We sell household appliances online and need a robot vacuum cleaner that also mops, complete with a charging dock and a remote control with a display.
Our customers have hard floors, short rugs and pets, and most are buying their first robot.

1. We expect to sell 50,000 sets a year at the cheap end of the market, so cost weighs heavily.
2. The robot must pass under furniture with 85 mm of clearance. The body may be up to 350 mm across and weigh up to 3 kg without water.
3. It must run for 1.7 hours at an average draw of 22 W from a 14.4 V pack, the voltage our service bench handles, and drive at 0.25 m/s or faster.
4. It must collect dirt along skirting boards. Long hair is the usual complaint, so owners shouldn't have to cut it out of the pickup. The dust bin must hold at least 0.2 litre.
5. It must carry at least 0.18 litre of water. The mopping part must come off by hand.
6. It must cross door strips and rug edges of 6 mm, stay off stairs and touch furniture gently.
7. It must find its dock and charge there, or directly from the adapter we already buy: 230 V to 19 V, 0.6 A, plug 5.5 × 2.1 mm. The dock may take 180 × 150 mm of floor, plug aside.
8. The remote control must work from 4 m.
9. Sets travel as single parcels and must survive a 0.8 m drop in the carton. To avoid returns, owners must be able to change the battery and wearing parts with ordinary screwdrivers at most.
10. It must meet EN 60335.
11. The maker is a plastics moulder with a hand assembly line. Its tools may have side slides, but no collapsing or unscrewing cores, and moulded pieces can't be machined afterwards.

## Design

**Under the sofa**

The 85 mm clearance decides how the robot navigates. I make the body 75 mm high and 310 mm across. A laser turret would plan better routes, but even an 18 mm one would bring the height to 93 mm, and it is dear for this price. I steer by gyroscope and wheel encoders instead. The robot cleans in rows and will drift a little.

I estimate 2.5 kg dry. With 0.21 kg of water and 0.1 kg of dust that is 2.8 kg, or 27.6 N. Half of it, 14 N, is my load for one wheel. To climb a 6 mm strip, a 65 mm wheel lifts that load at a lever of √(32.5² − 26.5²) = 18.8 mm, which takes 0.26 N m. The tyre also needs a friction coefficient of 18.8 / 26.5 = 0.71, so it gets soft TPE blocks.

The battery lies flat in front with the main board above it. The bin stands in the middle over the suction mouth, the fan behind it, and the water tank under the rear. A bin that slides out at the back would save a lid, but the fan stands there, and the dirt would need a long duct. Over the mouth, a chimney 23 mm high is enough. The bin lifts out through a hinged lid.

The axle stands 12 mm behind the centre. A full tank's 2.1 N then acts 63 mm behind the axle and takes about 1.1 N off the front caster, 124 mm ahead of it. I estimate 4 N on the caster without water.

**Hair and dirt**

A driven roller would lift more from carpet, but it winds up hair and needs a fifth geared motor. I choose a plain mouth, 80 × 15 mm, with a rubber lip behind it, and accept weaker carpet cleaning. Two side brushes feed it. Each stands 86 mm from the centreline and reaches 73 mm, so the middle 26 mm stays unswept, well inside the mouth's width. The tips reach 44 mm beyond the body diagonally, into corners, but only 4 mm sideways, so the robot must follow a skirting board closely. A small motor of 1 mN m and 30:1 gearing give each brush about 0.025 N m at 160 rpm, or 0.34 N at the tips. Bristle drag has to be measured.

A 14 W brushless fan turns a 50 mm impeller at 15,000 rpm. The tip speed is 39 m/s, so the pressure can't exceed about 1.2 × 39² = 1.8 kPa. Gauze and a pleated filter stand between dust and fan.

**Wheels that keep their grip**

Fixed wheels would be cheaper. The mouth's lowest stiff edge, however, is 4.4 mm above the floor, so a 6 mm strip under it lifts the body by 1.6 mm and fixed wheels would lose grip. The brush hubs and the tank hang lower still, at 3.2 and 3.5 mm. Each wheel therefore hangs on a swing arm that can drop 22 mm, and the arm is also the gearbox. Its spring pulls with about 12.5 N at 23 mm from the pivot, which is 5.2 N at the axle, 55 mm away; the module's own weight brings that to about 6 N. A wheel carries more in normal driving, so the arms rest on their upper stops. The stop is directly above the axle, so a dropped parcel loads the axle, its bushes, the gear case, the arm's bearings and the stop, but not the gears.

The arm turns in two bearings about 36 mm apart, one on the motor's sleeve and one on a 6 mm trunnion. The spring pulls between them, so it can't tip the arm off a single bearing.

Two gear stages would need 7.6:1 each, and a 91-tooth wheel of module 0.8 is 73 mm across, larger than the tyre. Three stages give 57:1. At 5,000 rpm the wheel turns at 87 rpm, or 0.30 m/s. The motor's 3.6 mN m becomes about 0.16 N m after losses, with 0.47 N m at stall, where the driver chip holds the current to 1 A. The climb's 0.26 N m is thus a short overload. The 6 mm steel axle runs in sintered bushes, and two flats drive it.

**Water without a pump**

A pump could stop the flow, but it needs a motor and a wet coupling to a removable tank. Two felt wicks feed the cloth by gravity. The price is that the cloth stays wet while the robot stands still, so the owner should take the tank off after mopping. How much seeps out at rest has to be measured; if it can harm a wooden floor, the tank needs a valve. Four magnet pairs hold it and two pegs locate it. The cloth is 5 mm thick in a 3.5 mm gap, so the floor squeezes it by 1.5 mm.

**Edges, furniture and the way home**

The bumper moves 4 mm against two light springs and works two switches. The springs take only about 8 mJ of the 0.13 J in a full-speed hit, so five infrared sensors behind the bumper's window must slow the robot first. Four floor sensors watch for stairs. The front pair leads the caster roller by 21 mm, which is 70 ms at full speed.

The dock sends three infrared beams. Its two sprung contacts meet pads under the robot's nose, and the pads' flats allow 6.7 mm of side error. A socket in the robot's side takes the adapter directly. The remote control runs on two AAA cells.

**Moulds, wires and assembly**

At 50,000 a year nearly every shaped piece is injection moulded. The robot's chassis and shells have 3 mm walls, 4 mm in the basin that carries battery and wheels, with 1.6 mm ribs. Most walls and ribs are drafted by 0.6 to 1°. Undercuts need only slides. Chassis, top shell and battery door are flame-retardant ABS V0. Gear cases are PA6-GF30 for stiffness, and acetal and nylon gears alternate. Foams, felts and cloth are die-cut. I buy all motors, the battery pack, switches, latch, pleated filter, bushes and screws.

Four 18650 cells in series give 14.4 V and 3.0 Ah. With all four drive motors stalled and the fan running, the rail carries 3.9 A, behind a 6.3 A fuse and a 10 A switch. Charging at 0.6 A takes five hours or more. Most leads plug in along the main board's edges. The brushes, fan and charging socket have other connector families than the sensors, so their plugs don't fit a 3.3 V socket. Those of the wheels and charging pads still do, and must get other families too.

The chassis is filled from above: sensors, wheel modules and their covers, brush drives, blower, sensor rail and main board. Mouth, bumper strip and caster go in from below. The top shell closes it with eight screws from below. Bumper shell, battery, brushes and tank follow. The battery changes through a door with two screws, each brush has one, and filters, cloth and caster come out by hand.

**Check against the brief**

1. Cost: not costed; parts, tools and hand assembly have yet to be priced.
2. Height 75.5 mm at the bumper's lip (limit 85) and width 310 mm (limit 350): met. Mass about 2.5 kg (limit 3): met by estimate, to be weighed.
3. Run time: 14.4 × 3.0 / 22 = 1.96 h on paper; to be tested. With every motor at its rated current the rail takes 2 A, or 29 W, and the pack lasts only 1.5 h. If the average exceeds 22 W, firmware must throttle the fan. The 1.7 h take 37.4 of the pack's 43.2 Wh, which leaves 13 % for losses and ageing. 2.6 Ah cells would cost less, but a new pack would only just reach 1.7 h, with nothing in reserve. Speed 0.30 m/s (at least 0.25): met.
4. Bin: the dust room is 47 × 132 × 37 mm, about 0.22 litre up to the cover (at least 0.2), met by volume; suction with a full bin is to be tested. Hair: met at the mouth, where nothing turns; on the side brushes to be tested. Pickup at skirting boards: to be tested.
5. Water: about 0.21 litre brimful (at least 0.18), met. Tank off by hand: met.
6. Strips of 6 mm: torque suffices, clearance and grip to be tested. Stairs: to be tested forwards, missed in reverse, since no sensor looks down at the rear; firmware may back up only over floor just crossed. Set on the dock by hand, though, the robot starts backwards over floor it hasn't seen, so before release it needs two more floor sensors behind the tank. Their place, their view past the tank and the way of their leads round the fan have to be worked out. Between tank and shell there are only 10 mm, barely the width of a sensor's board, so they may cost some of the tank's volume. Gentle touch: to be tested.
7. Charging directly from the adapter: met. Charging on the dock: to be tested, since the pads press the contacts down by only about 1.3 mm. Finding the dock: to be tested. Dock 163 × 130 mm (limit 180 × 150): met.
8. Remote from 4 m: to be tested. From the robot's sides it relies on reflections; if they fall short, each side needs a receiver.
9. Drop: to be tested, once the carton and its cushions are designed. Owner's service: met for battery, brushes, filters, cloth and caster, and for the rubber lip, which comes out with the mouth after five screws. Missed for the tyres, because the wheel's screw faces the wall of its well and the robot must be opened to reach it. Before release the whole wheel module must come out downwards, once screws are undone from below and its lead is unplugged; how its bearings and spring are then held, and the stiffness the larger opening costs the chassis, have to be worked out.
10. EN 60335: to be tested, with the temperatures of two circuits. At the full stall current of 1.5 A, I estimate about 200 °C at a wheel motor's driver chip, which may reach 150 °C. A sense resistor therefore makes the chip hold 1 A. Its losses fall with the square of the current, so with 40 °C inside the robot it reaches 40 + 160 × (1 / 1.5)² = 111 °C. Firmware also cuts a wheel motor that has stood still for a second. In the dock, a linear regulator would turn 14 of the adapter's 19 V into heat and reach about 150 °C, over its limit. A step-down converter makes the 5 V instead: at 85 % efficiency it loses 0.18 W for each watt it delivers, where the linear one loses 2.8 W.
11. Tools: met, with slides only and no machining of moulded pieces.

Three changes needed before release aren't in the model yet: it has no floor sensors behind the tank, its wheel modules come out only from above, and the plugs of its wheels and charging pads fit 3.3 V sockets.

design.py (build123d, millimetres) builds the pieces and their assembly, and ends with product, the parts list, where each made piece names the folder of its shop programs. Its other words: bodies: what moves as one, the first standing still; joins: how the copies of a body hold; joints: a tree, each at 0 in the pose drawn; stops: copies that meet at the end of a range; couples: gears, screws, belts and cables; followers: pushed along until they touch; rolls: how it runs on the floor; springs: their two ends; cables: drawn only; order: each copy with the way it comes from, and how far; show: about six seconds of the product at work; along: threaded on before the wire is fixed; beside: lies by the product; limbs: a latch, tab or flap that bends as part of its piece; yearly: how many are made in a year; spec: the ratings, loads, sizes and flows of such a product; drives: what moves each axis. Part 1 of 4:

FILE: design.py
"""Robot vacuum cleaner with mop tank, its charging dock and its remote control. The robot faces -x; its left side is -y."""

import math

from build123d import *


ADD, CUT, KEEP = Mode.ADD, Mode.SUBTRACT, Mode.INTERSECT
SIDES = {"left": -1, "right": 1}
DRAFT, CASE_DRAFT, RIB_DRAFT = 1, 0.8, 0.6  # degrees on walls, on housings of drives, and on ribs, bosses and bores
WALL, RIB = 3, 1.6  # chassis and shells
PILOT, CLEAR, BOSS = 2.3, 3.2, 6.2  # for ST2.9 tapping screws
SMALL_PILOT, SMALL_CLEAR, SMALL_BOSS = 1.7, 2.4, 4.8  # for ST2.2 tapping screws
PIN, PIN_TIGHT, PIN_FREE = 2, 1.98, 2.2  # steel pins and their holes
BOARD = 1.6

# Body
HEIGHT, BODY_R, BUMPER_R = 75, 151, 155
LID_R, LID_EDGE_X, LID_GAP = 126, -85, 1.2
RING_R, BAND_R = 134, 141
DECK_Z, SHOULDER_Z = HEIGHT - WALL, 73.3
SEAM_X = 4  # where the rear shell begins
BUMPER_TRAVEL, BUMPER_END_X = 4, -2
STRIP_Z, BUMPER_Z, WINDOW_Z, WINDOW_ANGLE = 17.5, 28, 53, 68
KEY_X, KEY_L, KEY_W = -96.5, 24, 12
BRUSH_X, BRUSH_Y, BRUSH_R = -92, 86, 73
BRUSH_POSE = {"left": 152, "right": 128}

# Chassis
UNDER_Z, PLATE_Z = 10, 20  # undersides of the basin and of the plate round it
FLOOR = 4  # the basin carries battery and wheels
FLOOR_Z, PLATE_TOP = UNDER_Z + FLOOR, PLATE_Z + WALL
BASIN_R, BASIN_FLARE, BASIN_END_X = 124, 8, 22
FRONT_R, SKIRT_Z = 147, 58  # the top shell behind the bumper
TOWERS = [(x, s * y) for x, y in ((-108, 57), (22, 86), (68, 118), (120, 62)) for s in (-1, 1)]
TOWER_Z = 56
BAY_X, BAY_L, BAY_W, BAY_Z, BATTERY_Z = -58, 70, 76, 33, 12.8  # battery bay
DOOR_SCREWS = [(BAY_X, -45), (BAY_X, 45)]
PAD_X, PAD_Y, PAD_L, PAD_W, PAD_T = -105, 40, 18, 15, 0.4  # charging pads, at the dock's contact pitch
CLIFFS = [(x, s * y, turn * s) for x, y, turn in ((-134, 24, -90), (-71, 113, 90)) for s in (-1, 1)]  # the front pair leads the caster by 21 mm
CLIFF_Z, CLIFF_SCREW, CLIFF_EYE, PANE, PANE_Z, PANE_WEDGE = 29.5, 11.5, 4, 6, PLATE_Z + 1.2, 15  # emitter and receiver each have a chamber and a pane
SPRING_Y, SPRING_Z, SPRING_X, SPRING_L = 55, 27, -137.5, 18  # bumper springs
GUIDES = [(-124, -66), (-124, 66)]  # the bumper's pegs
BUMP_SWITCH_X, BUMP_SWITCH_Y, PADDLE_X = -135, 40, -145
STRIP_SCREW_R, STRIP_SCREWS = 150, (118, 173, 187, 242)
RAIL_Z, RAIL_R = 36.5, (129.5, 146.5)  # sensor rail
RAIL_POSTS, RAIL_LUGS = [(-115, -74.5), (-115, 74.5)], [(-126, -9), (-126, 9)]  # on the plate and on the caster's well
EYES, EYE_R, EYE_W, EYE_H = (131, 157, 180, 203, 229), 134, 20, 14  # obstacle sensors
EYE_Z = RAIL_Z + 2 + EYE_H / 2
LENS_Y, LENS_Z, HOOD_H = 6.5, 42.5, 10  # their optics look through the middle of the window
REAR_EYE_X, REAR_EYE_W, REAR_EYE_H, REAR_PANE_X = 136.5, 16, 11, 149  # rear receiver, on the fan's lid
REAR_PANE, REAR_PANE_Z = (18, 10.4), 59.5
PANEL_ANGLE, PANEL_R, PANEL_W, PANEL_H = 42, 143.5, 48, 20  # switch and socket
ROCKER_X, ROCKER_CUT, ROCKER_TILT, JACK_X = -6.5, (19.2, 13), 10, 11.5
TANK_MAGNETS = [(x, s * y) for x, y in ((42, 84), (100, 72)) for s in (-1, 1)]
TANK_PEGS = [(60, -86), (60, 86)]

# Wheel modules, with an arm's x from pivot to axle and its z outward from the motor's face
WHEEL_R, WHEEL_W, TRACK, AXLE_X = 32.5, 16, 230, 12
HUB_R, TREAD_BLOCKS = 28, 20
STAGES = [(0.5, 12, 46), (0.6, 12, 50), (0.8, 12, 43)]  # module, pinion, wheel: 57 to 1
SHIFT, BACKLASH = 0.3, 0.1
GEAR_X = [sum(m * (a + b) / 2 for m, a, b in STAGES[:k]) for k in (1, 2, 3)]
ARM_L, ARM_Y, PIVOT_Z, DROP = GEAR_X[2], 124, 39, 24
ARM_TILT = math.degrees(math.asin((PIVOT_Z - WHEEL_R) / ARM_L))
PIVOT_X = AXLE_X - ARM_L * math.cos(math.radians(ARM_TILT))
NOSE_R, TAIL_R, CASE_H, CASE_WALL, SLEEVE_L = 14.5, 20.5, 11.5, 1.8, 22
CASE_SCREWS = [(-8.5, 0), (20, -14.6), (20, 14.6), (ARM_L + 22, 0)]
GEAR_PINS, PIN_LENGTHS, PIN_END, PIN_SEAT = [(x, 0) for x in GEAR_X[:2]], (12, 14), 13, 3  # shut in between case and lid
HORN_ANGLE, HORN_W, HORN_R, HORN_Z, FINGER_R = 109, 6, 23.5, 8.5, 21
WELL_Y, WELL_OUT_Y, WELL_X0, WELL_X1, WELL_MID_X = 105.5, 140, -60, 47, -22.5  # inner faces of a wheel well
ARM_ROOM_X, ROOF_Z, ANCHOR_X = (-46.5, 39.5), 55, 24
COVER_SCREWS = [(-63.5, 99.5), (0, 100), (46.5, 132.5)]
TRUNNION_D, PIVOT_PLAY, END_PLAY, BEARING_W = 6, 0.12, 0.15, 9.4  # the arm turns on its motor's sleeve and on a trunnion outboard of its spring
LIFT_SWITCH = (PIVOT_X + 12, 120.2)
MOTOR_D, MOTOR_SCREW, WHEEL_MOTOR_L, BRUSH_MOTOR_L = 24.4, 8.5, 30.8, 18.4  # 370 and 310 cans
AXLE_D, AXLE_FLAT, JOURNAL_D, AXLE_ENDS, AXLE_PLAY, AXLE_THREAD = 6, 2, 3, (-13, 12), 0.04, 6  # two flats, 4 across
WHEEL_BUSH_D = 10
AXLE_FLATS = ((AXLE_ENDS[0], -4.5), (2.2, 8))  # seats of wheel and gear

# Side brush drives, with x from brush to motor
BRUSH_STAGES = [(0.5, 12, 60), (0.5, 12, 72)]  # 30 to 1
BRUSH_GEAR_X, BRUSH_MOTOR_X, BRUSH_TURN = 21, 39, 37
BRUSH_CASE_Z, BRUSH_LID_Z, BRUSH_SCREWS = 23, 33, [(28, -20), (28, 20)]
SQUARE, TUFTS, BRUSH_HUB_D, BRUSH_HUB_Z = 5, 3, 16, (3.2, UNDER_Z - 1)
TUFT_Z, TUFT_SLOPE, TUFT_D, TUFT_L, TUFT_ROOT, ARM_TIP = 7, 10, 2.6, 57, 9.5, 17.5  # from the hub's rim along the arm; free, the tips would lie 4.5 below the floor

# Caster
CASTER_X, TRAIL, ROLLER_R, CASTER_WELL_R, CASTER_Z, STEM_D, STEM_Z = -117, 4.5, 9, 18, 26, 4, 36
BOWL_Z, ROLLER_PIN_L = (5, 15), 18  # the fork's slope, which rides up sills
CLIP_Z, CLIP_CAP_Z = STEM_Z + 6.5, STEM_Z + 1.1  # the clip's beads and the top of its cap
YOKE_D, YOKE_SEAT, YOKE_HOLE = 16, 11.4, 8  # the sensor rail's yoke over that cap

# Air path
MOUTH_X, MOUTH_L, MOUTH_W, MOUTH_TOP, LIP_X, LIP_W = -2.5, 15, 80, PLATE_TOP - 1.9, 9.5, 92
MOUTH_SCREWS = [(-10, -51), (-10, 51), (15.5, -36), (15.5, 0), (15.5, 36)]
BIN_X0, BIN_X1, BIN_Y, BIN_TOP, BIN_WALL, CHIMNEY_Z = -17, 73, 69, 63, 3, 46
BIN_X, BIN_PEGS = (BIN_X0 + BIN_X1) / 2, [(40, -45), (40, 45)]  # cones that hold the bin against the fan's seal
BIN_SEAL_T, COVER_Z, COVER_TOP = 2, BIN_TOP + 1.4, BIN_TOP + 3.4  # the latched cover squeezes its seal by 30 %
COVER_HINGE, COVER_HINGE_Y, KNUCKLE_W, COVER_SWING = (BIN_X0 - 3.7, BIN_TOP), 30, 3.4, 271
BIN_LIFT = 160  # held so far above its seat, the bin has room to open
CATCH_Y, CATCH_Z, CATCH_W, CATCH_X = 50, 53, 6, BIN_X1 + 1.15  # the cover's two latches
LATCH_END_Z = CATCH_Z - 3
HANDLE_R, HANDLE_Y = 2.3, 45
HANDLE_Z = COVER_TOP + HANDLE_R
FLAP_PEGS, FLAP_ROOT_X, FLAP_T, FLAP_SWING = [(-11.2, -44.5), (-11.2, 44.5)], -7, 0.5, 60  # it opens toward the dust room
FILTER_X, FILTER_T, MESH_T, GAUZE, GAUZE_T = 55.8, 12, 2, (123, 29), 0.2
OUTLET_Y, OUTLET_Z = 28, (29, 37)
FAN_X, IMPELLER_R, BLADES, EYE_D, VOLUTE_R, VOLUTE_OFFSET = 111, 25, 9, 27, 30.5, 3.5
DUCT_X0, DUCT_X1, DUCT_Y, DUCT_Z, VOLUTE_Z, FAN_LID_Z = 74.6, 136, 36, PLATE_TOP + 2, 38, 52
FAN_SCREWS = [(85, -20), (86, 28), (128, -27)]
FAN_FEET = [(92, -46), (92, 46), (129, -44)]
FAN_MOTOR_SCREWS = [(0, -9), (0, 9)]
FAN_TAB_Y, FAN_TAB_PITCH = -6, 4  # the motor's four terminals: plus, minus, duty, speed
FAN_TABS = [((1.5 - k) * FAN_TAB_PITCH, FAN_TAB_Y) for k in range(4)]

# Lid hinges and boards
HINGE_X, HINGE_Y, HINGE_Z, HINGE_W, LID_SWING = -96, 60, DECK_Z - 2, 20, 100
FASCIA_SCREWS, FASCIA_BOSS_Z = [(x, s * y) for x, y in ((-91, 37.5), (-89.5, 81.5)) for s in (-1, 1)], DECK_Z - 6
LATCH_X, LATCH_SEAT, LATCH_THROW, LID_PUSH = 83.5, DECK_Z - 2.2, 5, 0.4  # pressed down by so many degrees, the lid springs open
LATCH_PUSH = (LATCH_X - HINGE_X) * math.tan(math.radians(LID_PUSH))
KEY_FLANGE_Z, KEY_BOARD_Z, KEY_SCREWS = DECK_Z - 1.55, 61.4, [(KEY_X, -18), (KEY_X, 18)]
MAIN_X0, MAIN_X1, MAIN_Y, MAIN_Z = -108, -24, 48, 42
MAIN_SCREWS = [(x, y) for x in (-87, -29) for y in (-32, 32)]
ENCODER_SOCKET, ENCODER_GAP, MOTOR_TABS, TAB_HOLE = (0, -8.5), 2, [(-8, 0), (8, 0)], 1.9
ZH_PITCH, ZH_H, XH_PITCH = 1.5, 4.5, 2.5  # JST ZH for the brushes, XH for charging socket and fan: their plugs fit no PH socket of a switch or sensor
SOCKETS = {  # JST ZH, PH, XH and VH sockets of the main board: x, y, poles, turn
    **{f"{side} {name}": (x, 43.5 * s, poles, 0) for side, s in SIDES.items()
       for name, x, poles in (("lift", -29.5, 2), ("wheel", -42, 5), ("brush", -54.5, 2), ("side cliff", -66, 4), ("bump", -77.5, 2), ("front cliff", -89, 4))},
    **{f"eye {k + 1}": (-103.5, 15 * (2 - k), 5, 90) for k in range(len(EYES))},
    "fan": (-28.5, -16, 4, 90), "battery": (-30, 0, 5, 90), "switch": (-30, 14, 2, 90), "jack": (-28.5, 23.5, 2, 90),
    "rear eye": (-70, -35, 3, 0), "pads": (-99, 0, 2, 270), "key": (-95, 12, 4, 90)}

# Mop tank
TANK_R, TANK_X, TANK_Z, TANK_WALL, TAPE_T, WICK_SEAT = 138, 24, 3.5, 2.8, 0.6, 5.6
CLOTH_X, CLOTH_T, TAPE = 53, 5, (15, 74)  # the floor squeezes the pad by 1.5, and the sprung wheels let the body lean on it
FILLER, DRIPS = (112, 0), [(82, -40), (82, 40)]
TAPES = [*((CLOTH_X + 9, 76 * k) for k in (-1, 0, 1)), (118, 0)]  # three hold the whole leading edge

# Dock, with y from the ramp's front edge
DOCK_AT, DOCK_TURN = (-303, -35.5), 23.5
DOCK_W, DOCK_L, DOCK_H, DOCK_BOW_R, DOCK_FACE_Y, DOCK_FACE_R = 146, 130, 80, 137, 80, 157
DOCK_WAIST_Y, DOCK_FLARE = 56, 12  # the sides spread toward the back
DOCK_FOOT, RAMP_NOSE_Z, RAMP_Z, RAMP_L = 1.5, 3.8, 15.5, 64
RECESS_W, RECESS_L, CONTACT_Y, CONTACT_Z, CONTACT_TRAVEL = 45, 54, 29, 14, 4
DOCK_WINDOW_W, DOCK_WINDOW_Z, WINDOW_PLAY, DOCK_JACK = 120, 58, 0.08, (85, 23)
DOCK_TOWERS, DOCK_TOWER_Z, DOCK_BOARD_Y, DOCK_BOARD_W, DOCK_BOARD_H = [(-46, 96), (46, 96)], 64, 110, 60, 40
DOCK_SCREWS = [(x, y) for x in (-58, 58) for y in (52, 80)]
DOCK_WIRES, DOCK_INLET, DOCK_OUTLET = [(-26, 96), (26, 96)], (20, 33), (24, 24.5)
DOCK_FEET = [(x, y) for x in (-60, 60) for y in (30, 97)]
BAFFLE_Y, BAFFLE_SCREW, BEAM_Z, SIDE_BEAM_X = (84, 106), (12, 92), 25, 9.5

# Remote control, with x toward its display
REMOTE_AT, REMOTE_TURN = (-245, -81.5), 14
REMOTE_L, REMOTE_W, REMOTE_H, REMOTE_SEAM = 115, 43, 18, 9
DISPLAY_X, BEZEL, DISPLAY = 30, (28, 37), (20, 27)
DIAL_X, DIAL_R, OK_D = -1, (9.2, 16.5), 12
REMOTE_KEYS = [(-23, -10, 8, 11), (-23, 10, 8, 11), (-34.5, -12.5, 7, 10), (-34.5, 0, 7, 10), (-34.5, 12.5, 7, 10)]
REMOTE_SCREWS = [(x, y) for x in (-47, 49) for y in (-16.5, 16.5)]
CELL_X, CELL_Y, CELL_Z, CELL_L, REMOTE_BOARD_Z, REMOTE_DOOR_SCREW = -27, 5.4, 7, 44.3, 12.5, (2.5, 0)
CELL_SPRING_L, CELL_BAY_L, KEYPAD_Z, ARROW_Z = 4.5, 49.4, REMOTE_BOARD_Z + 1.2, 15.6
ARROWS = [(DIAL_X + x * sum(DIAL_R) / 2, y * sum(DIAL_R) / 2) for x, y in ((1, 0), (0, 1), (-1, 0), (0, -1))]
PILLS, PILL, PILL_Z = [key[:2] for key in REMOTE_KEYS] + [(DIAL_X, 0)] + ARROWS, (3, 0.5), KEYPAD_Z + 0.4
TONGUE_X, TONGUE_W, TONGUE_SLOT_Z = CELL_X - 26.4, 12, (1.1, 2.6)  # the door's far end hooks under the shell


# ---------------------------------------------------------------- sketches and features

def polar(r, angle):
    return r * math.cos(math.radians(angle)), r * math.sin(math.radians(angle))


def disc(d, *at):
    with BuildSketch() as sketch:
        with Locations(*(at or [(0, 0)])):
            Circle(d / 2)
    return sketch.sketch


def rect(x0, x1, y0, y1, r=0):
    with BuildSketch() as sketch:
        with Locations(((x0 + x1) / 2, (y0 + y1) / 2)):
            RectangleRounded(abs(x1 - x0), abs(y1 - y0), r) if r else Rectangle(abs(x1 - x0), abs(y1 - y0))
    return sketch.sketch


def pads(length, width, *at, r=0):
    with BuildSketch() as sketch:
        with Locations(*(at or [(0, 0)])):
            RectangleRounded(length, width, r) if r else Rectangle(length, width)
    return sketch.sketch


def outline(*corners):
    """A polygon; a third number rounds that corner."""
    points = [c[:2] for c in corners]
    area = sum(a[0] * b[1] - a[1] * b[0] for a, b in zip(points, points[1:] + points[:1]))
    with BuildSketch() as sketch:
        Polygon(*(points if area > 0 else points[::-1]), align=None)
        for x, y, r in (c for c in corners if len(c) > 2):
            fillet(sketch.vertices().sort_by_distance((x, y, 0))[0], r)
    return sketch.sketch


def rounded(shape, r, where=lambda corner: True):
    with BuildSketch() as sketch:
        add(shape)
        fillet([v for v in sketch.vertices() if where(v)], r)
    return sketch.sketch


def sector(r0, r1, a0, a1):
    with BuildSketch() as sketch:
        with BuildLine():
            for r in (r0, r1):
                CenterArc((0, 0), r, a0, a1 - a0)
            for a in (a0, a1):
                Line(polar(r0, a), polar(r1, a))
        make_face()
    return sketch.sketch


def link(r0, r1, length):
    """Two circles on the x axis and their common tangents."""
    lean = math.degrees(math.acos((r0 - r1) / length))
    (a, b), (c, d) = polar(r0, lean), polar(r1, lean)
    with BuildSketch() as sketch:
        with BuildLine():
            ThreePointArc((a, b), (-r0, 0), (a, -b))
            Line((a, -b), (length + c, -d))
            ThreePointArc((length + c, -d), (length + r1, 0), (length + c, d))
            Line((length + c, d), (a, b))
        make_face()
    return sketch.sketch


def teeth(module, count, shift, turn=0):
    """A spur gear's outline, 20 degree involute, with a tooth at the angle turn."""
    angle = math.radians(20)
    base, root, tip = module * count / 2 * math.cos(angle), module * (count / 2 - 1.25 + shift), module * (count / 2 + 1 + shift)
    involute = lambda a: math.tan(a) - a
    half = lambda r: math.degrees((math.pi / 2 + 2 * shift * math.tan(angle) - BACKLASH / 2 / module) / count + involute(angle) - involute(math.acos(min(base / r, 1))))
    flank = (root, (max(root, base) + tip) / 2 - 0.2 * module, tip)
    edges = []
    for k in range(count):
        a = turn + 360 * k / count
        up, down = [polar(r, a - half(r)) for r in flank], [polar(r, a + half(r)) for r in flank[::-1]]
        edges += [Edge.make_three_point_arc(*up), Edge.make_line(up[2], down[0]), Edge.make_three_point_arc(*down), Edge.make_line(down[2], polar(root, a + 360 / count - half(root)))]
    return Sketch([Face(Wire(edges))])


def pull(sketch, start, end, mode=ADD, angle=DRAFT, plane=Plane.XY):
    """Extrudes a sketch from one height to another; it narrows on the way by the draft angle."""
    way, base = plane.z_dir * math.copysign(1, end - start), plane.offset(start)
    solids = [Solid.extrude(face, way * abs(end - start)) for face in (base * sketch).faces()]
    if angle:
        solids = [s.draft([f for f in s.faces() if abs(f.normal_at().dot(way)) < 0.01], Plane(base.origin, z_dir=way), angle) for s in solids]
    add(solids, mode=mode)


def rib(sketch, tip, root, mode=ADD):
    """A rib or boss that has its sketch's size at the tip and grows toward its root."""
    pull(sketch, tip, root, mode, -RIB_DRAFT)


def core(sketch, mouth, end):
    """A cored hole that has its sketch's size at the mouth."""
    pull(sketch, mouth, end, CUT, RIB_DRAFT)


def prism(sketch, start, end, mode=ADD, plane=Plane.XY):
    pull(sketch, start, end, mode, 0, plane)


def spin(section, mode=ADD):
    """Revolves a section in (radius, height) about z."""
    with BuildPart() as feature:
        revolve(Plane.XZ * section, Axis.Z)
    add(feature.part, mode=mode)


def both(shape):
    """A sketch on the right side, and its mirror image on the left."""
    return shape + shape.mirror(Plane.XZ)


def turned(shape, *angles):
    return Sketch() + [Rot(0, 0, a) * shape for a in angles]


def mirrored(piece):
    with BuildPart() as part:
        add(piece)
        mirror(about=Plane.XZ, mode=Mode.REPLACE)
    return part.part


def brush_frame(s):
    return Location((BRUSH_X, s * BRUSH_Y, 0), (0, 0, -s * BRUSH_TURN))


def cliff_frames():
    return [Location((x, y, 0), (0, 0, a)) for x, y, a in CLIFFS]


def saddle(y):
    """Radius of the opening for the motor's sleeve at that distance from the middle: a bearing in the inner wall, and free in the outer."""
    return NOSE_R - 0.1 - (ARM_Y - y) * math.tan(math.radians(CASE_DRAFT)) + (PIVOT_PLAY if y == WELL_Y else 0.5)


def slot_posts(x, width):
    """Plan of two posts whose slots take an upright board, with its back at x."""
    return both(rect(x - 1.6, x + BOARD + 1.6, width / 2 - 1.2, width / 2 + 1.6) - rect(x - 0.2, x + BOARD + 0.2, 0, width / 2 + 0.2))


# ---------------------------------------------------------------- chassis

def basin(inset, top=PLATE_TOP + 1):
    slope = BASIN_FLARE / (PLATE_Z - UNDER_Z)
    radius = lambda z: BASIN_R + slope * (z - UNDER_Z) - inset * math.hypot(1, slope)
    with BuildPart() as part:
        spin(outline((0, UNDER_Z + inset), (radius(UNDER_Z + inset), UNDER_Z + inset), (radius(top), top), (0, top)))
        pull(rect(BASIN_END_X - inset, 200, -200, 200), UNDER_Z - 1, top + 1, CUT)
    return part.part


def well_room():
    """Plan of the right wheel's room and of its arm's."""
    x0, x1 = ARM_ROOM_X
    return outline((WELL_MID_X + 0.5, WELL_Y, 2), (WELL_X1, WELL_Y, 2), (WELL_X1, ARM_Y + 1, 2), (x1, ARM_Y + 1), (x1, WELL_OUT_Y, 3),
                   (x0, WELL_OUT_Y, 3), (x0, ARM_Y - 0.5, 3), (WELL_MID_X + 0.5, ARM_Y - 0.5))


def well_walls():
    x0, x1 = ARM_ROOM_X
    return outline((WELL_X0 - 2, WELL_Y - 2), (WELL_X1 + 2, WELL_Y - 2, 4), (WELL_X1 + 2, ARM_Y + 3, 4), (x1 + 2, ARM_Y + 3), (x1 + 2, WELL_OUT_Y + 2, 5),
                   (x0 - 2, WELL_OUT_Y + 2, 5), (x0 - 2, ARM_Y - 0.5), (WELL_X0 - 2, ARM_Y - 0.5))


def motor_room():
    return rect(WELL_X0, WELL_MID_X - 1.5, WELL_Y, ARM_Y - 2.5)


def tyre_sweep(grow):
    """Side view of the room that a tyre needs as it drops."""
    return outline((WELL_MID_X + 1.5 - grow, PIVOT_Z), (-29.5 - grow, 17), (-29.7 - grow, 0), (0, 0), (0, PIVOT_Z))


def peg_windows(x, toward):
    """Windows under the pegs of the bumper's springs, which let the mould reach them."""
    return both(rect(x - 0.4 * toward, x + 3.6 * toward, SPRING_Y - 2.5, SPRING_Y + 2.5))


def door_plan(play):
    return rounded(pads(BAY_L + 4 - 2 * play, BAY_W + 4 - 2 * play, (BAY_X, 0)) + pads(12 - 2 * play, 100 - 2 * play, (BAY_X, 0)), 2)


def pane_plan(play=0):
    """One chamber of a cliff sensor; its round outer corners clock the pane."""
    half = PANE / 2 + play
    return rounded(pads(2 * half, 2 * half, (CLIFF_EYE, 0)), 1.5 + play, lambda v: v.X > CLIFF_EYE)


def bearing_plan():
    """The part of the right well's outer wall that carries the arm's trunnion."""
    return rounded(rect(PIVOT_X - BEARING_W / 2, PIVOT_X + BEARING_W / 2, WELL_OUT_Y - 0.5, WELL_OUT_Y + 2), 1.2, lambda v: v.X < PIVOT_X and v.Y > WELL_OUT_Y)


BEARING_R = TRUNNION_D / 2 + PIVOT_PLAY


def bin_peg(play):
    with BuildPart() as part:
        pull(disc(5.5 + 2 * play), 0, 1.8 + 2 * play, angle=30)
    return part.part


def make_chassis():
    root = UNDER_Z + 1
    brush_screws = [tuple((brush_frame(s) * Pos(*p)).position)[:2] for s in (-1, 1) for p in BRUSH_SCREWS]
    cover_screws = [(x, s * y) for x, y in COVER_SCREWS for s in (-1, 1)]
    switch_pins = [(BUMP_SWITCH_X, s * BUMP_SWITCH_Y + d) for s in (-1, 1) for d in (-3.25, 3.25)]
    seat_x = SPRING_X + SPRING_L
    flank = [(BEARING_R, 0), (BEARING_R, BEARING_R - 0.8), (BEARING_R + 0.4, BEARING_R + 0.1)]
    trunnion_slot = disc(2 * BEARING_R) + outline(*flank, *[(-x, z) for x, z in flank[::-1]])
    with BuildPart() as below:
        prism(disc(400), 0, PLATE_Z)
        add(basin(0), mode=CUT)
    with BuildPart() as motor_rooms:
        add(basin(FLOOR))
        prism(disc(400), PLATE_TOP, PIVOT_Z)
        pull(both(motor_room()), PIVOT_Z, UNDER_Z, KEEP, RIB_DRAFT)
        prism(tyre_sweep(2.1), -150, 150, CUT, Plane.XZ)
    with BuildPart() as sweeps:
        pull(both(rect(-35, -15, WELL_Y + 0.1, ARM_Y + 2)), UNDER_Z - 1, PIVOT_Z, angle=RIB_DRAFT)
        prism(tyre_sweep(0), -150, 150, KEEP, Plane.XZ)
    with BuildPart() as part:
        prism(disc(2 * BODY_R) & disc(2 * BODY_R, (BUMPER_TRAVEL, 0)), UNDER_Z, PLATE_TOP)
        add(basin(FLOOR), mode=CUT)
        # rim that centres the top shell, posts of the side panel
        pull(sector(145, 147.7, -68, PANEL_ANGLE - 13) + sector(145, 147.7, PANEL_ANGLE + 13, 68), PLATE_TOP, PLATE_TOP + 11, angle=1.2)
        rib(turned(both(rect(PANEL_R - 4, PANEL_R + 1.6, PANEL_W / 2 - 2, PANEL_W / 2 + 1.8) - rect(PANEL_R - 2.3, PANEL_R + 0.3, 0, PANEL_W / 2 + 0.3)), PANEL_ANGLE), PLATE_TOP + 12, PLATE_Z)
        # battery bay with the door's frame, caster well, suction collar
        prism(pads(BAY_L + 8, BAY_W + 8, (BAY_X, 0), r=4) + pads(16, 104, (BAY_X, 0), r=4), root, FLOOR_Z + 1)
        rib(pads(BAY_L + 4, BAY_W + 4, (BAY_X, 0), r=3), BAY_Z + WALL, root)
        rib(disc(2 * CASTER_WELL_R + 4, (CASTER_X, 0)), CASTER_Z + WALL, root)
        rib(disc(8.5, (CASTER_X, 0)), STEM_Z, CASTER_Z)
        rib(pads(MOUTH_L + 8, MOUTH_W + 8, (MOUTH_X, 0), r=6), MOUTH_TOP, root)
        # wheel wells
        rib(both(well_walls()), PIVOT_Z, root)
        rib(both(bearing_plan()), PIVOT_Z + BEARING_R, PLATE_Z)
        # ribs under the bin and between the towers
        rib(both(rect(-22, BASIN_END_X - 1, 59.2, 59.2 + RIB) + rect(-22, BASIN_END_X - 1, 76, 76 + RIB) + rect(-22, -22 + RIB, BAY_W / 2 + 1, WELL_Y - 1)), PLATE_TOP - 0.2, root)
        rib(both(rect(22, 86, 76, 76 + RIB) + rect(68 - RIB / 2, 68 + RIB / 2, 77, 116) + rect(68, 84, 118 - RIB / 2, 118 + RIB / 2)), PLATE_TOP + 6, PLATE_Z + 1)
        rib(both(rect(-40 - RIB, -40, BAY_W / 2 + 1, WELL_Y - 1) + rect(-79, -21, 59.2, 59.2 + RIB)), PLATE_TOP - 0.2, root)
        for x, y in BIN_PEGS:
            with Locations((x, y, PLATE_TOP)):
                add(bin_peg(0))
        # towers and bosses
        rib(disc(10, *TOWERS), TOWER_Z, root)
        rib(disc(BOSS, *MAIN_SCREWS), MAIN_Z, BAY_Z + 2)
        rib(disc(BOSS, *cover_screws) + both(rect(-64, -61, 100, WELL_Y - 1) + rect(-1.6, 1.6, 101, WELL_Y - 1) + rect(WELL_X1 - 6, 45, 131.5, 133.5)), PIVOT_Z, root)
        rib(disc(BOSS, *brush_screws), BRUSH_CASE_Z, root)
        rib(disc(BOSS, *DOOR_SCREWS), 22, root)
        rib(disc(SMALL_BOSS, *MOUTH_SCREWS) + pads(4, SMALL_BOSS - 0.2, *[(x + 2, y) for x, y in MOUTH_SCREWS if x > 0]), 20, root)
        rib(disc(SMALL_BOSS, *RAIL_POSTS), RAIL_Z, PLATE_Z)
        rib(disc(SMALL_BOSS, *RAIL_LUGS), RAIL_Z, CASTER_Z + 1)
        rib(disc(5.8, *FAN_FEET), PLATE_TOP + 6, PLATE_Z)
        prism(disc(11.5, *TANK_MAGNETS), PLATE_Z, PLATE_TOP + 1.4)
        rib(disc(PIN, *switch_pins), PLATE_TOP + 5, PLATE_TOP - 1)
        with Locations(*cliff_frames()):
            rib(pads(18, 10, r=2) + disc(SMALL_BOSS + 1.2, (CLIFF_SCREW, 0)), CLIFF_Z, root)
        rib(both(rect(seat_x, seat_x + 2, SPRING_Y - 4, SPRING_Y + 4)), SPRING_Z + 4, root)
        add(below.part, mode=CUT)
        # rooms and openings
        prism(door_plan(0), UNDER_Z - 1, UNDER_Z + 2, CUT)
        pull(pads(BAY_L, BAY_W, (BAY_X, 0), r=1.5), UNDER_Z, BAY_Z, CUT, RIB_DRAFT)
        prism(rect(-86, -25, -16, 16, 3), BAY_Z - 1, BAY_Z + WALL, CUT)  # the pack's lead lies folded here
        prism(disc(2, *[(x - 31, y + 72 * s) for s in (-1, 1) for x, y in [(0, 0), *(polar(4, a) for a in range(30, 360, 60))]]), UNDER_Z - 1, FLOOR_Z + 1, CUT)  # the sounder's grilles
        pull(disc(2 * CASTER_WELL_R, (CASTER_X, 0)), UNDER_Z - 1, CASTER_Z, CUT, RIB_DRAFT)
        core(disc(STEM_D + 0.3, (CASTER_X, 0)), CASTER_Z, STEM_Z)
        pull(pads(MOUTH_L + 3.8, MOUTH_W + 3.8, (MOUTH_X, 0), r=3.9), UNDER_Z - 1, MOUTH_TOP + 1, CUT, RIB_DRAFT)
        pull(both(well_room()), PIVOT_Z, UNDER_Z - 1, CUT, RIB_DRAFT)
        add(motor_rooms.part, mode=CUT)
        add(sweeps.part, mode=CUT)
        pull(both(rect(-64, PIVOT_X + BEARING_W, ARM_Y - 0.5, WELL_OUT_Y) + rect(-64, PIVOT_X - BEARING_W / 2 - 0.25, ARM_Y, 150)), PIVOT_Z, PLATE_TOP, CUT, RIB_DRAFT)
        pull(both(rect(-64, PIVOT_X + BEARING_W, ARM_Y, WELL_OUT_Y)), PIVOT_Z, PIVOT_Z + BEARING_R + 1, CUT, -RIB_DRAFT)
        for s in (-1, 1):
            prism(disc(2 * saddle(WELL_Y), (PIVOT_X, PIVOT_Z)), s * (WELL_Y - 3), s * (WELL_Y + 1), CUT, Plane.XZ)
            prism(disc(2 * saddle(ARM_Y), (PIVOT_X, PIVOT_Z)), s * (ARM_Y - 4), s * (ARM_Y + 1), CUT, Plane.XZ)
            prism(Pos(PIVOT_X, PIVOT_Z) * trunnion_slot, s * (WELL_OUT_Y - 1), s * (WELL_OUT_Y + 3), CUT, Plane.XZ)
        pull(disc(11.4, (BRUSH_X, -BRUSH_Y), (BRUSH_X, BRUSH_Y)), PLATE_TOP + 1, UNDER_Z - 1, CUT, RIB_DRAFT)
        with Locations(*cliff_frames()):
            pull(turned(pane_plan(0.2), 0, 180), CLIFF_Z, PANE_Z, CUT, RIB_DRAFT)
            pull(pads(PANE - 1.4, PANE - 1.4, (-CLIFF_EYE, 0), (CLIFF_EYE, 0), r=1), PANE_Z, UNDER_Z - 1, CUT, -RIB_DRAFT)
            prism(disc(SMALL_PILOT, (CLIFF_SCREW, 0)), CLIFF_Z, UNDER_Z - 1, CUT)
        prism(both(pads(4.2, 1.2, (PAD_X, PAD_Y - PAD_W / 2 + 0.2), (PAD_X, PAD_Y + PAD_W / 2 - 0.2))), UNDER_Z - 1, FLOOR_Z + 1, CUT)
        # the bumper's slots and notches, spring pegs over their windows
        prism(pads(5.4 + BUMPER_TRAVEL - 0.4, 5.4, *[(x + BUMPER_TRAVEL / 2, y) for x, y in GUIDES], r=2.5), PLATE_Z - 1, PLATE_TOP + 1, CUT)
        prism(pads(12, 7, *[(polar(STRIP_SCREW_R, a)[0] + 1.5, polar(STRIP_SCREW_R, a)[1]) for a in STRIP_SCREWS], r=3), PLATE_Z - 1, PLATE_TOP + 1, CUT)
        prism(both(rect(-150, SPRING_X + BUMPER_TRAVEL + 0.5, SPRING_Y - 4.4, SPRING_Y + 4.4, 1) + rect(-150, PADDLE_X + BUMPER_TRAVEL + 0.5, BUMP_SWITCH_Y + 2, BUMP_SWITCH_Y + 8, 1)), PLATE_Z - 1, PLATE_TOP + 1, CUT)
        core(peg_windows(seat_x, -1), UNDER_Z, SPRING_Z)
        prism(disc(4.4, (-SPRING_Y, SPRING_Z), (SPRING_Y, SPRING_Z)), seat_x - 3, seat_x + 1, plane=Plane.YZ)
        # screw holes and pockets
        pull(disc(7.2, *TOWERS), UNDER_Z - 1, TOWER_Z - WALL, CUT, RIB_DRAFT)
        prism(disc(CLEAR, *TOWERS), TOWER_Z - 4, TOWER_Z + 1, CUT)
        prism(disc(PILOT, *MAIN_SCREWS), MAIN_Z, BAY_Z + 2, CUT)
        core(disc(PILOT + 0.1, *cover_screws), PIVOT_Z, PIVOT_Z - 10)
        core(disc(3.6, *cover_screws), UNDER_Z - 1, PIVOT_Z - 12)
        core(disc(PILOT + 0.1, *brush_screws), BRUSH_CASE_Z, FLOOR_Z)
        prism(disc(PILOT, *DOOR_SCREWS), UNDER_Z, 20.5, CUT)
        prism(disc(PILOT, *FAN_FEET), PLATE_TOP + 6, PLATE_Z + 1.5, CUT)
        prism(disc(SMALL_PILOT, *MOUTH_SCREWS), UNDER_Z - 1, 18.5, CUT)
        core(disc(SMALL_PILOT + 0.1, *RAIL_POSTS, *RAIL_LUGS), RAIL_Z, RAIL_Z - 7)
        core(disc(2.6, *RAIL_POSTS), PLATE_Z - 1, RAIL_Z - 9)
        prism(disc(8.2, *TANK_MAGNETS), PLATE_Z - 1, PLATE_Z + 3, CUT)
        prism(disc(4.4, *TANK_PEGS), PLATE_Z - 1, PLATE_TOP + 1, CUT)
    return part.part


def make_battery_door():
    with BuildPart() as part:
        prism(door_plan(0.25), UNDER_Z, UNDER_Z + 2)
        prism(pads(BAY_L - 10, 1.2, (BAY_X, -20), (BAY_X, 20)), UNDER_Z + 2, BATTERY_Z)  # ribs that carry the pack
        prism(disc(CLEAR, *DOOR_SCREWS), UNDER_Z, FLOOR_Z, CUT)
    return part.part


PAD_CORNER, PAD_BEND, PAD_TAB, PAD_FOLD = 1.5, 0.4, 3.8, 2.5  # corner, inner radius, tab width, folded length
PAD_FLAT = PAD_W / 2 - PAD_T - PAD_BEND


def tabbed_pad(tab):
    """The pad with two tabs, whose section goes on upward from their first bend."""
    section = Pos(PAD_FLAT, PAD_BEND) * sector(PAD_BEND, PAD_BEND + PAD_T, -90, 0) + tab
    with BuildPart() as part:
        prism(pads(PAD_L, 2 * PAD_FLAT, r=PAD_CORNER), -PAD_T, 0)
        prism(section + section.mirror(Plane.YZ), -PAD_TAB / 2, PAD_TAB / 2, plane=Plane.YZ)
    return part.part


def make_charging_pad():
    """Its tabs pass through the chassis, are folded down on it and take the wire."""
    knee = Pos(PAD_FLAT, FLOOR - PAD_BEND) * sector(PAD_BEND, PAD_BEND + PAD_T, 0, 90)
    return tabbed_pad(rect(PAD_W / 2 - PAD_T, PAD_W / 2, PAD_BEND, FLOOR - PAD_BEND) + knee + rect(PAD_FLAT - PAD_FOLD, PAD_FLAT, FLOOR, FLOOR + PAD_T))


def make_side_panel():
    """Seen from outside, z outward; the rocker's cut-out is 19.2 x 13 and the socket's thread M8."""
    with BuildPart() as part:
        prism(pads(PANEL_W, PANEL_H), -2, 0)
        pull(pads(40, PANEL_H, r=2) - pads(36.4, PANEL_H - 3.6, r=1), 0, 5.5)
        prism(pads(ROCKER_CUT[0] + 0.2, ROCKER_CUT[1], (ROCKER_X, 0)) + disc(8.2, (JACK_X, 0)), -2, 0, CUT)
    return part.part


def make_cliff_window():
    """A prism, thick toward the wall between the chambers: the emitter's and the receiver's axes cross on the floor."""
    inner, outer = CLIFF_EYE - PANE / 2, CLIFF_EYE + PANE / 2
    with BuildPart() as part:
        prism(outline((inner, 0), (outer, 0), (outer, 1), (inner, 1 + PANE * math.tan(math.radians(PANE_WEDGE)))), -PANE, PANE, plane=Plane.XZ)
        pull(pane_plan(), 0, 4, KEEP)
    return part.part


def make_sensor_rail():
    """Hoods part each emitter from its phototransistor up to the window, and give each receiver a sector of its own."""
    face, mouth = EYE_R + BOARD + 0.2, RAIL_R[1] - 0.5
    hoods = both(rect(face, mouth, LENS_Y - 2.3 - RIB, LENS_Y - 2.3) + rect(face, mouth, EYE_W / 2 - 1.2, EYE_W / 2 - 1.2 + RIB))
    with BuildPart() as part:
        prism(sector(*RAIL_R, EYES[0] - 6, EYES[-1] + 6) + pads(14, 8, *[(x - 3, y) for x, y in RAIL_LUGS], r=3.9), 0, 2)
        pull(turned(slot_posts(EYE_R, EYE_W) + hoods, *EYES), 2, 2 + HOOD_H, angle=RIB_DRAFT)
        rib(both(disc(3, (BUMP_SWITCH_X + 0.5, BUMP_SWITCH_Y - 4))), PLATE_TOP + 6 - RAIL_Z, 0)  # keep the bump switches on their pegs
        prism(disc(YOKE_D, (CASTER_X, 0)) + rect(-EYE_R, CASTER_X, -YOKE_D / 2, YOKE_D / 2), 0, 2)  # keeps the caster's clip on its tube as the stem snaps in
        prism(disc(YOKE_SEAT, (CASTER_X, 0)), 0, CLIP_CAP_Z + 0.1 - RAIL_Z, CUT)
        prism(disc(YOKE_HOLE, (CASTER_X, 0)), 0, 2, CUT)
        prism(pads(16, 9, *[(x + 3.5, y) for x, y, _ in CLIFFS[:2]], r=2), 0, 2, CUT)  # room for the cliff sensors' plugs
        prism(disc(SMALL_CLEAR, *RAIL_POSTS, *RAIL_LUGS), 0, 2, CUT)
    return part.part


# ---------------------------------------------------------------- top shell, lid and bumper

def bin_plan(grow):
    return rect(BIN_X0 - grow, BIN_X1 + grow, -BIN_Y - grow, BIN_Y + grow, 5.5 + grow)


def hinge_openings():
    return both(rect(HINGE_X - 6, HINGE_X + 8, HINGE_Y - HINGE_W / 2 - 0.3, HINGE_Y + HINGE_W / 2 + 0.3) + rect(HINGE_X + 7, HINGE_X + 29, HINGE_Y - HINGE_W / 2 - 2.5, HINGE_Y + HINGE_W / 2 + 2.5))


def panel_notch():
    return turned(rect(140, 160, -20.6, 20.6), PANEL_ANGLE)


def vents():
    """Exhaust slots, seen from behind"""
    return pads(17, 2.4, *[(y, z) for y in (16, 36) for z in range(36, 56, 5)])


def rear_pane(grow):
    return pads(REAR_PANE[0] + 2 * grow, REAR_PANE[1] + 2 * grow, (0, REAR_PANE_Z), r=2 + grow)


def deck(x):
    """Height of the deck under the lid: it falls toward the rear, so that the lid can be pressed down."""
    return DECK_Z - 0.25 - (x - LID_EDGE_X) * math.tan(math.radians(LID_PUSH - 0.05))


def bin_pockets(grow):
    """Plans of the rooms for the hinges and the latches of the bin's cover, each with its floor."""
    hinges = rect(COVER_HINGE[0] - 5 - grow, BIN_X0, COVER_HINGE_Y - 5.5 - grow, COVER_HINGE_Y + 5.5 + grow, 0.5 + grow)
    latches = rect(BIN_X1, BIN_X1 + 5.8 + grow, CATCH_Y - 7.5 - grow, CATCH_Y + 7.5 + grow, 0.5 + grow)
    return (both(hinges), BIN_TOP - 7 - grow), (both(latches), CATCH_Z - 5 - grow)


def shell_room():
    """Section of the room inside the rear shell."""
    return outline((0, PLATE_Z), (BODY_R - WALL, PLATE_Z), (BODY_R - WALL - 0.9, DECK_Z - WALL, 6), (0, DECK_Z - WALL))


def make_top_shell():
    inner_z = DECK_Z - WALL
    with BuildPart() as rear:
        spin(outline((0, PLATE_TOP), (BODY_R, PLATE_TOP), (BODY_R - 0.9, SHOULDER_Z, 8.5), (BAND_R + 0.4, SHOULDER_Z), (BAND_R, DECK_Z), (0, DECK_Z)))
        pull(rect(-200, SEAM_X, -200, 200), HEIGHT, PLATE_Z, CUT, RIB_DRAFT)
    with BuildPart() as room:
        spin(shell_room())
        pull(rect(-200, SEAM_X + 2.6, -200, 200), HEIGHT, SKIRT_Z, CUT, RIB_DRAFT)
        spin(outline((0, PLATE_Z), (FRONT_R - WALL + 0.7, PLATE_Z), (FRONT_R - WALL - 0.2, inner_z, 6), (0, inner_z)))
    with BuildPart() as groove:
        spin(outline((LID_R + 2.4, inner_z), (RING_R - 2.5, inner_z), (RING_R - 3, inner_z + 2.6), (LID_R + 3, inner_z + 2.6)))
    with BuildPart() as dip:
        prism(outline((LID_EDGE_X - 0.6, deck(LID_EDGE_X - 0.6)), (RING_R, deck(RING_R)), (RING_R, HEIGHT), (LID_EDGE_X - 0.6, HEIGHT)), -RING_R, RING_R, plane=Plane.XZ)
        prism(disc(2 * LID_R + 1), inner_z, HEIGHT, KEEP)
    with BuildPart() as lining:
        prism(outline((-50, deck(-50) - WALL + 0.2), (RING_R, deck(RING_R) - WALL + 0.2), (RING_R, inner_z + 0.5), (-50, inner_z + 0.5)), -RING_R, RING_R, plane=Plane.XZ)
        prism(disc(2 * LID_R + 3) - disc(24, (FAN_X, 0)) - both(rect(AXLE_X - 12, AXLE_X + 12, WELL_Y - 3, BODY_R)), SKIRT_Z, HEIGHT, KEEP)  # clear of the fan's motor and the wheel covers
    with BuildPart() as part:
        spin(outline((0, SKIRT_Z), (FRONT_R, SKIRT_Z), (FRONT_R - 0.25, DECK_Z, 8.5), (0, DECK_Z)))
        add(rear.part)
        spin(outline((LID_R + 0.5, DECK_Z), (RING_R, DECK_Z), (RING_R - 1.5, HEIGHT, 2), (LID_R + 0.7, HEIGHT, 0.8)))  # raised ring
        add(room.part, mode=CUT)
        add(groove.part, mode=CUT)
        add(lining.part)
        add(dip.part, mode=CUT)
        # bin well, with pockets for the cover's hinges and latches, and notched for the fan's duct
        pull(rect(BIN_X0 - 3, BIN_X1 + 4, -BIN_Y - 4, BIN_Y + 4, 9), inner_z, PLATE_TOP + 0.2, angle=RIB_DRAFT)
        for plan, floor in bin_pockets(2):
            pull(plan, inner_z, floor, angle=RIB_DRAFT)
        pull(bin_plan(1), DECK_Z, PLATE_Z, CUT, RIB_DRAFT)
        for plan, floor in bin_pockets(0):
            pull(plan, DECK_Z, floor, CUT, RIB_DRAFT)
        pull(rect(BIN_X1 - 3, BIN_X1 + 8, -DUCT_Y - 1.5, DUCT_Y + 1.5), PLATE_Z, VOLUTE_Z + 4, CUT)
        # ribs and bosses
        rib(both(Sketch() + [rect(x - RIB / 2, x + RIB / 2, BIN_Y + 2, y) for x, y in ((-14, 101), (46, 101), (68, 105))]), inner_z - 4, inner_z + 1)
        rib(both(rect(-80, BIN_X0 - 2, 19, 19 + RIB) + rect(BIN_X1 + 2, 109, 62 - RIB / 2, 62 + RIB / 2)), inner_z - 4, inner_z + 1)
        rib(both(rect(-60 - RIB / 2, -60 + RIB / 2, 20, 101) + rect(92 - RIB / 2, 92 + RIB / 2, 0, 62)), inner_z - 4, inner_z + 1)
        rib(both(disc(3, (LIFT_SWITCH[0] - 0.5, LIFT_SWITCH[1]))), ROOF_Z + 8, inner_z + 1)  # keep the lift switches on their pegs
        rib(disc(8, *FASCIA_SCREWS), FASCIA_BOSS_Z - 2, inner_z + 1)
        pull(disc(SMALL_BOSS + 0.6, *FASCIA_SCREWS), DECK_Z, FASCIA_BOSS_Z, CUT, RIB_DRAFT)
        prism(disc(SMALL_CLEAR, *FASCIA_SCREWS), FASCIA_BOSS_Z - 2, FASCIA_BOSS_Z, CUT)
        rib(disc(BOSS, *TOWERS), TOWER_Z, inner_z + 1)
        core(disc(PILOT + 0.1, *TOWERS), TOWER_Z, inner_z)
        rib(disc(SMALL_BOSS, *KEY_SCREWS), KEY_BOARD_Z + BOARD, inner_z + 1)
        prism(disc(SMALL_PILOT, *KEY_SCREWS), KEY_BOARD_Z, inner_z + 0.5, CUT)
        # hinge pockets, key opening, seat of the lid's latch
        pull(pads(8, HINGE_W + 13, (HINGE_X, -HINGE_Y), (HINGE_X, HINGE_Y), r=1), inner_z + 1, HINGE_Z - 4)
        prism(both(rect(HINGE_X - 2, HINGE_X + 2, HINGE_Y - HINGE_W / 2 - 4.3, HINGE_Y + HINGE_W / 2 + 4.3)), HINGE_Z, HEIGHT, CUT)
        for s in (-1, 1):
            prism(disc(4, (HINGE_X, HINGE_Z)), s * (HINGE_Y - HINGE_W / 2 - 4.3), s * (HINGE_Y + HINGE_W / 2 + 4.3), CUT, Plane.XZ)
        pull(hinge_openings(), DECK_Z, HINGE_Z - 5, CUT, RIB_DRAFT)
        prism(pads(KEY_W + 3, KEY_L + 3, (KEY_X, 0), r=7), inner_z - 1, HEIGHT, CUT)
        prism(pads(11.4, 11.4, (LATCH_X, 0), r=1), DECK_Z, LATCH_SEAT, CUT)
        prism(pads(8.2, 8.2, (LATCH_X, 0)), LATCH_SEAT, inner_z - 2, CUT)
        # side panel's notch, exhaust slots and the rear receiver's window
        pull(panel_notch(), PLATE_Z, PLATE_TOP + PANEL_H + 0.2, CUT, RIB_DRAFT)
        prism(vents() + rear_pane(-1.2), 140, 160, CUT, Plane.YZ)
        prism(rear_pane(0.1), REAR_PANE_X, 160, CUT, Plane.YZ)
    return part.part


def make_rear_window():
    """Infrared-clear foil."""
    return sheet(pads(*REAR_PANE, r=2), 1)


def lid_disc():
    with BuildPart() as part:
        spin(outline((0, DECK_Z), (LID_R, DECK_Z), (LID_R - 0.1, HEIGHT, 1.2), (0, HEIGHT)))
    return part.part


def make_lid():
    half = HINGE_W / 2
    with BuildPart() as part:
        add(lid_disc())
        prism(rect(-200, LID_EDGE_X, -200, 200), DECK_Z, HEIGHT, CUT)
        prism(outline((LID_EDGE_X, DECK_Z), (LID_EDGE_X + 1.2, DECK_Z), (LID_EDGE_X, DECK_Z + 1.2)), -LID_R, LID_R, CUT, Plane.XZ)  # swings clear of the fascia
        prism(both(rect(HINGE_X + 14, HINGE_X + 27.6, HINGE_Y - half - 1.6, HINGE_Y + half + 1.6) - rect(HINGE_X, HINGE_X + 26.2, HINGE_Y - half - 0.2, HINGE_Y + half + 0.2)), DECK_Z - 1.5, DECK_Z)  # seats of the hinge arms
        prism(disc(6.2, (LATCH_X, 0)), DECK_Z, DECK_Z + 1.5, CUT)
    return part.part

def make_fascia():
    with BuildPart() as part:
        add(lid_disc())
        prism(rect(LID_EDGE_X - LID_GAP, 200, -200, 200), DECK_Z, HEIGHT, CUT)
        prism(pads(KEY_W + 0.4, KEY_L + 0.4, (KEY_X, 0), r=5.7), DECK_Z, HEIGHT, CUT)
        rib(disc(SMALL_BOSS, *FASCIA_SCREWS), FASCIA_BOSS_Z, DECK_Z)
        core(disc(SMALL_PILOT + 0.1, *FASCIA_SCREWS), FASCIA_BOSS_Z, DECK_Z - 0.5)
    return part.part


def make_key():
    with BuildPart() as part:
        prism(pads(KEY_W, KEY_L, r=5.5), KEY_FLANGE_Z, HEIGHT + 0.3)
        fillet(part.edges().group_by(Axis.Z)[-1], 0.5)
        prism(pads(KEY_W + 2.4, KEY_L + 2.4, r=6.7), KEY_FLANGE_Z, KEY_FLANGE_Z + 1.2)
        pull(pads(KEY_W - 3, KEY_L - 3, r=4), KEY_FLANGE_Z, HEIGHT - 1.3, CUT)
        rib(disc(3), KEY_BOARD_Z + BOARD + 5, HEIGHT - 1)
    return part.part


def make_hinge_arm():
    """A swan neck about its pivot; y is up when the lid is shut. With the lid open its spoke lies flat under the fascia."""
    under = DECK_Z - HINGE_Z
    neck = sector(12, 16, -LID_SWING, 20) & rect(-20, 20, -20, under)
    spoke = rounded(rect(0.1 - under, 15.8, 0.02 - under, under - 0.02), 1.85, lambda v: v.X < 0)
    shape = neck + turned(spoke, -LID_SWING) + rect(13, 26, under - 2.5, under)
    with BuildPart() as part:
        for s in (-1, 1):
            pull(shape, 0, s * HINGE_W / 2, angle=RIB_DRAFT)
            pull(disc(3.5), s * HINGE_W / 2, s * (HINGE_W / 2 + 4), angle=RIB_DRAFT)
    return part.part


def window_plan():
    return sector(140, 260, 180 - WINDOW_ANGLE, 180 + WINDOW_ANGLE)


def strip_lugs(width):
    return turned(rounded(rect(STRIP_SCREW_R - width / 2, BUMPER_R - WALL + 1, -width / 2, width / 2), width / 2 - 0.4, lambda v: v.X < STRIP_SCREW_R), *STRIP_SCREWS)


def make_bumper():
    inner = BUMPER_R - WALL
    top = HEIGHT + 0.5
    with BuildPart() as part:
        spin(outline((BUMPER_R, BUMPER_Z), (BUMPER_R - 0.6, top, 8.8), (BAND_R + 0.2, top, 1), (BAND_R, DECK_Z + 0.5), (inner - 0.55, DECK_Z + 0.5, 5.8), (inner, BUMPER_Z)))
        pull(rect(BUMPER_END_X, 200, -200, 200), top + 1, BUMPER_Z - 1, CUT, RIB_DRAFT)
        pull(window_plan(), BUMPER_Z - 1, WINDOW_Z, CUT)
        prism(sector(140, inner + 1.25, 180 - WINDOW_ANGLE + 1, 180 + WINDOW_ANGLE - 1), WINDOW_Z - 1, WINDOW_Z + 2.2, CUT)  # rebate for the window
    return part.part


def make_bumper_window():
    inner, span = BUMPER_R - WALL, (180 - WINDOW_ANGLE + 0.1, 180 + WINDOW_ANGLE - 0.1)
    with BuildPart() as part:
        spin(outline((inner - 0.6, BUMPER_Z), (BUMPER_R, BUMPER_Z), (BUMPER_R - 0.3, WINDOW_Z), (inner - 0.3, WINDOW_Z)))
        pull(sector(140, 170, *span), BUMPER_Z, WINDOW_Z, KEEP)
        prism(sector(inner - 0.3, inner + 1.2, span[0] + 1.5, span[1] - 1.5), WINDOW_Z, WINDOW_Z + 2)
        pull(strip_lugs(SMALL_BOSS), BUMPER_Z, BUMPER_Z + 8)
        prism(disc(SMALL_PILOT, *[polar(STRIP_SCREW_R, a) for a in STRIP_SCREWS]), BUMPER_Z, BUMPER_Z + 9, CUT)
    return part.part


def make_bumper_strip():
    inner, flange = BUMPER_R - WALL, PLATE_Z - 0.3
    screws = [polar(STRIP_SCREW_R, a) for a in STRIP_SCREWS]
    with BuildPart() as part:
        spin(outline((BUMPER_R, BUMPER_Z - 0.6), (BUMPER_R - 0.6, BUMPER_Z), (inner, BUMPER_Z), (inner - 0.2, flange), (143, flange), (143, STRIP_Z), (BUMPER_R - 0.3, STRIP_Z, 2)))
        pull(rect(BUMPER_END_X - 0.4, 200, -200, 200), STRIP_Z - 1, BUMPER_Z + 1, CUT, RIB_DRAFT)
        prism(both(rect(ARM_ROOM_X[0] - 1.5, 0, ARM_Y, WELL_OUT_Y, 2)), STRIP_Z, flange, CUT)  # room for the wheel arms
        prism((pads(14, 8, *[(x - 3, y) for x, y in GUIDES], r=3.9) + disc(20, *[(x - 7, y + math.copysign(4, y)) for x, y in GUIDES])) & disc(2 * inner - 2), STRIP_Z, flange)  # tabs of the pegs
        prism(disc(5, *GUIDES), flange, PLATE_TOP + 0.2)
        rib(strip_lugs(SMALL_BOSS + 0.4), BUMPER_Z, flange - 1)
        rib(both(rect(-150, PADDLE_X, BUMP_SWITCH_Y + 3.5, BUMP_SWITCH_Y + 6)) & disc(2 * inner + 1.6), BUMPER_Z - 0.5, flange - 1)  # paddles of the switches
        rib(both(rect(-146, SPRING_X - 1, SPRING_Y - 1.5, SPRING_Y + 1.5)) & disc(2 * inner + 1.6), BUMPER_Z - 0.5, flange - 1)  # seats of the springs
        rib(both(rect(SPRING_X - 1.8, SPRING_X, SPRING_Y - 3.6, SPRING_Y + 3.6)), SPRING_Z + 3.5, flange - 1)
        core(peg_windows(SPRING_X, 1), STRIP_Z - 1, SPRING_Z)
        prism(disc(4.4, (-SPRING_Y, SPRING_Z), (SPRING_Y, SPRING_Z)), SPRING_X - 1, SPRING_X + 3, plane=Plane.YZ)
        core(disc(SMALL_CLEAR + 0.2, *screws), STRIP_Z, BUMPER_Z)
    return part.part


def coil(outer, wire, length):
    with BuildPart() as part:
        prism(disc(outer) - disc(outer - 2 * wire), 0, length)
    return part.part


def horn_point(r, across=0):
    """A point of the horn, in the robot's x and z."""
    a = HORN_ANGLE - ARM_TILT
    return PIVOT_X + polar(r, a)[0] + polar(across, a - 90)[0], PIVOT_Z + polar(r, a)[1] + polar(across, a - 90)[1]


HOOK_X, HOOK_Z = horn_point(HORN_R)[0] + 3.6, horn_point(HORN_R)[1]
HOOK_Y = ARM_Y + HORN_Z - 2
COILS = {"wheel": (7, 0.8, ANCHOR_X - HOOK_X), "bumper": (6, 0.4, SPRING_L), "contact": (4.4, 0.35, CONTACT_Z - 1.5 - DOCK_FOOT - 1.5), "cell": (6, 0.5, CELL_SPRING_L)}  # outside, wire, fitted length


def make_wheel_spring():
    """Its two hooks are not drawn"""
    return coil(*COILS["wheel"])


def make_bumper_spring():
    return coil(*COILS["bumper"])


def make_contact_spring():
    return coil(*COILS["contact"])


def make_cell_spring():
    return coil(*COILS["cell"])


# ---------------------------------------------------------------- wheel modules

def case_plan(inset=0):
    return link(NOSE_R - inset, TAIL_R - inset, ARM_L)


def case_rim():
    return case_plan() + disc(SMALL_BOSS + 0.8, *CASE_SCREWS[1:])


def make_gear_case_left():
    motor_screws = [(0, -MOTOR_SCREW), (0, MOTOR_SCREW)]
    horn = turned(rounded(rect(NOSE_R - 2, HORN_R + 3, -HORN_W / 2, HORN_W / 2), 2.5, lambda v: v.X > HORN_R), HORN_ANGLE)
    with BuildPart() as part:
        pull(case_rim(), HORN_Z, 0, angle=CASE_DRAFT)
        prism(case_rim(), HORN_Z, CASE_H)
        pull(horn, HORN_Z, HORN_Z - 4, angle=RIB_DRAFT)
        pull(disc(3.4, polar(FINGER_R, HORN_ANGLE)), HORN_Z - 3, 0, angle=RIB_DRAFT)  # finger for the lift switch
        pull(disc(2 * NOSE_R - 0.2) - disc(MOTOR_D + 0.2), 0, -SLEEVE_L, angle=CASE_DRAFT)  # motor sleeve, the arm's inner journal
        prism(disc(3, (NOSE_R + 2.5, 0)), 0, -0.25)  # thrust pad
        pull(disc(WHEEL_BUSH_D + 4, (ARM_L, 0)), 0, -4)
        pull(disc(4.4, GEAR_PINS[1]), 0, PIN_END - PIN_LENGTHS[1] - 1)
        pull(case_plan(CASE_WALL) - disc(SMALL_BOSS, *CASE_SCREWS), CASE_H, 2, CUT, CASE_DRAFT)
        prism(disc(WHEEL_BUSH_D - 0.05, (ARM_L, 0)), -4, 1, CUT)  # seat of a 6 x 10 x 5 bush
        prism(disc(AXLE_D + 0.6, (ARM_L, 0)) + disc(6.5) + disc(2.2, *motor_screws), 0, 2, CUT)
        prism(disc(5, GEAR_PINS[0]), 2, 3.85)
        for at, length in zip(GEAR_PINS, PIN_LENGTHS):
            prism(disc(PIN_TIGHT, at), PIN_END - length, PIN_END - length + PIN_SEAT, CUT)
        core(disc(SMALL_PILOT + 0.1, *CASE_SCREWS), CASE_H, 2)
        prism(disc(2, polar(HORN_R + 0.8, HORN_ANGLE)), HORN_Z - 4, CASE_H, CUT)  # eye for the spring's hook
    return part.part


def make_gear_case_right():
    return mirrored(make_gear_case_left())
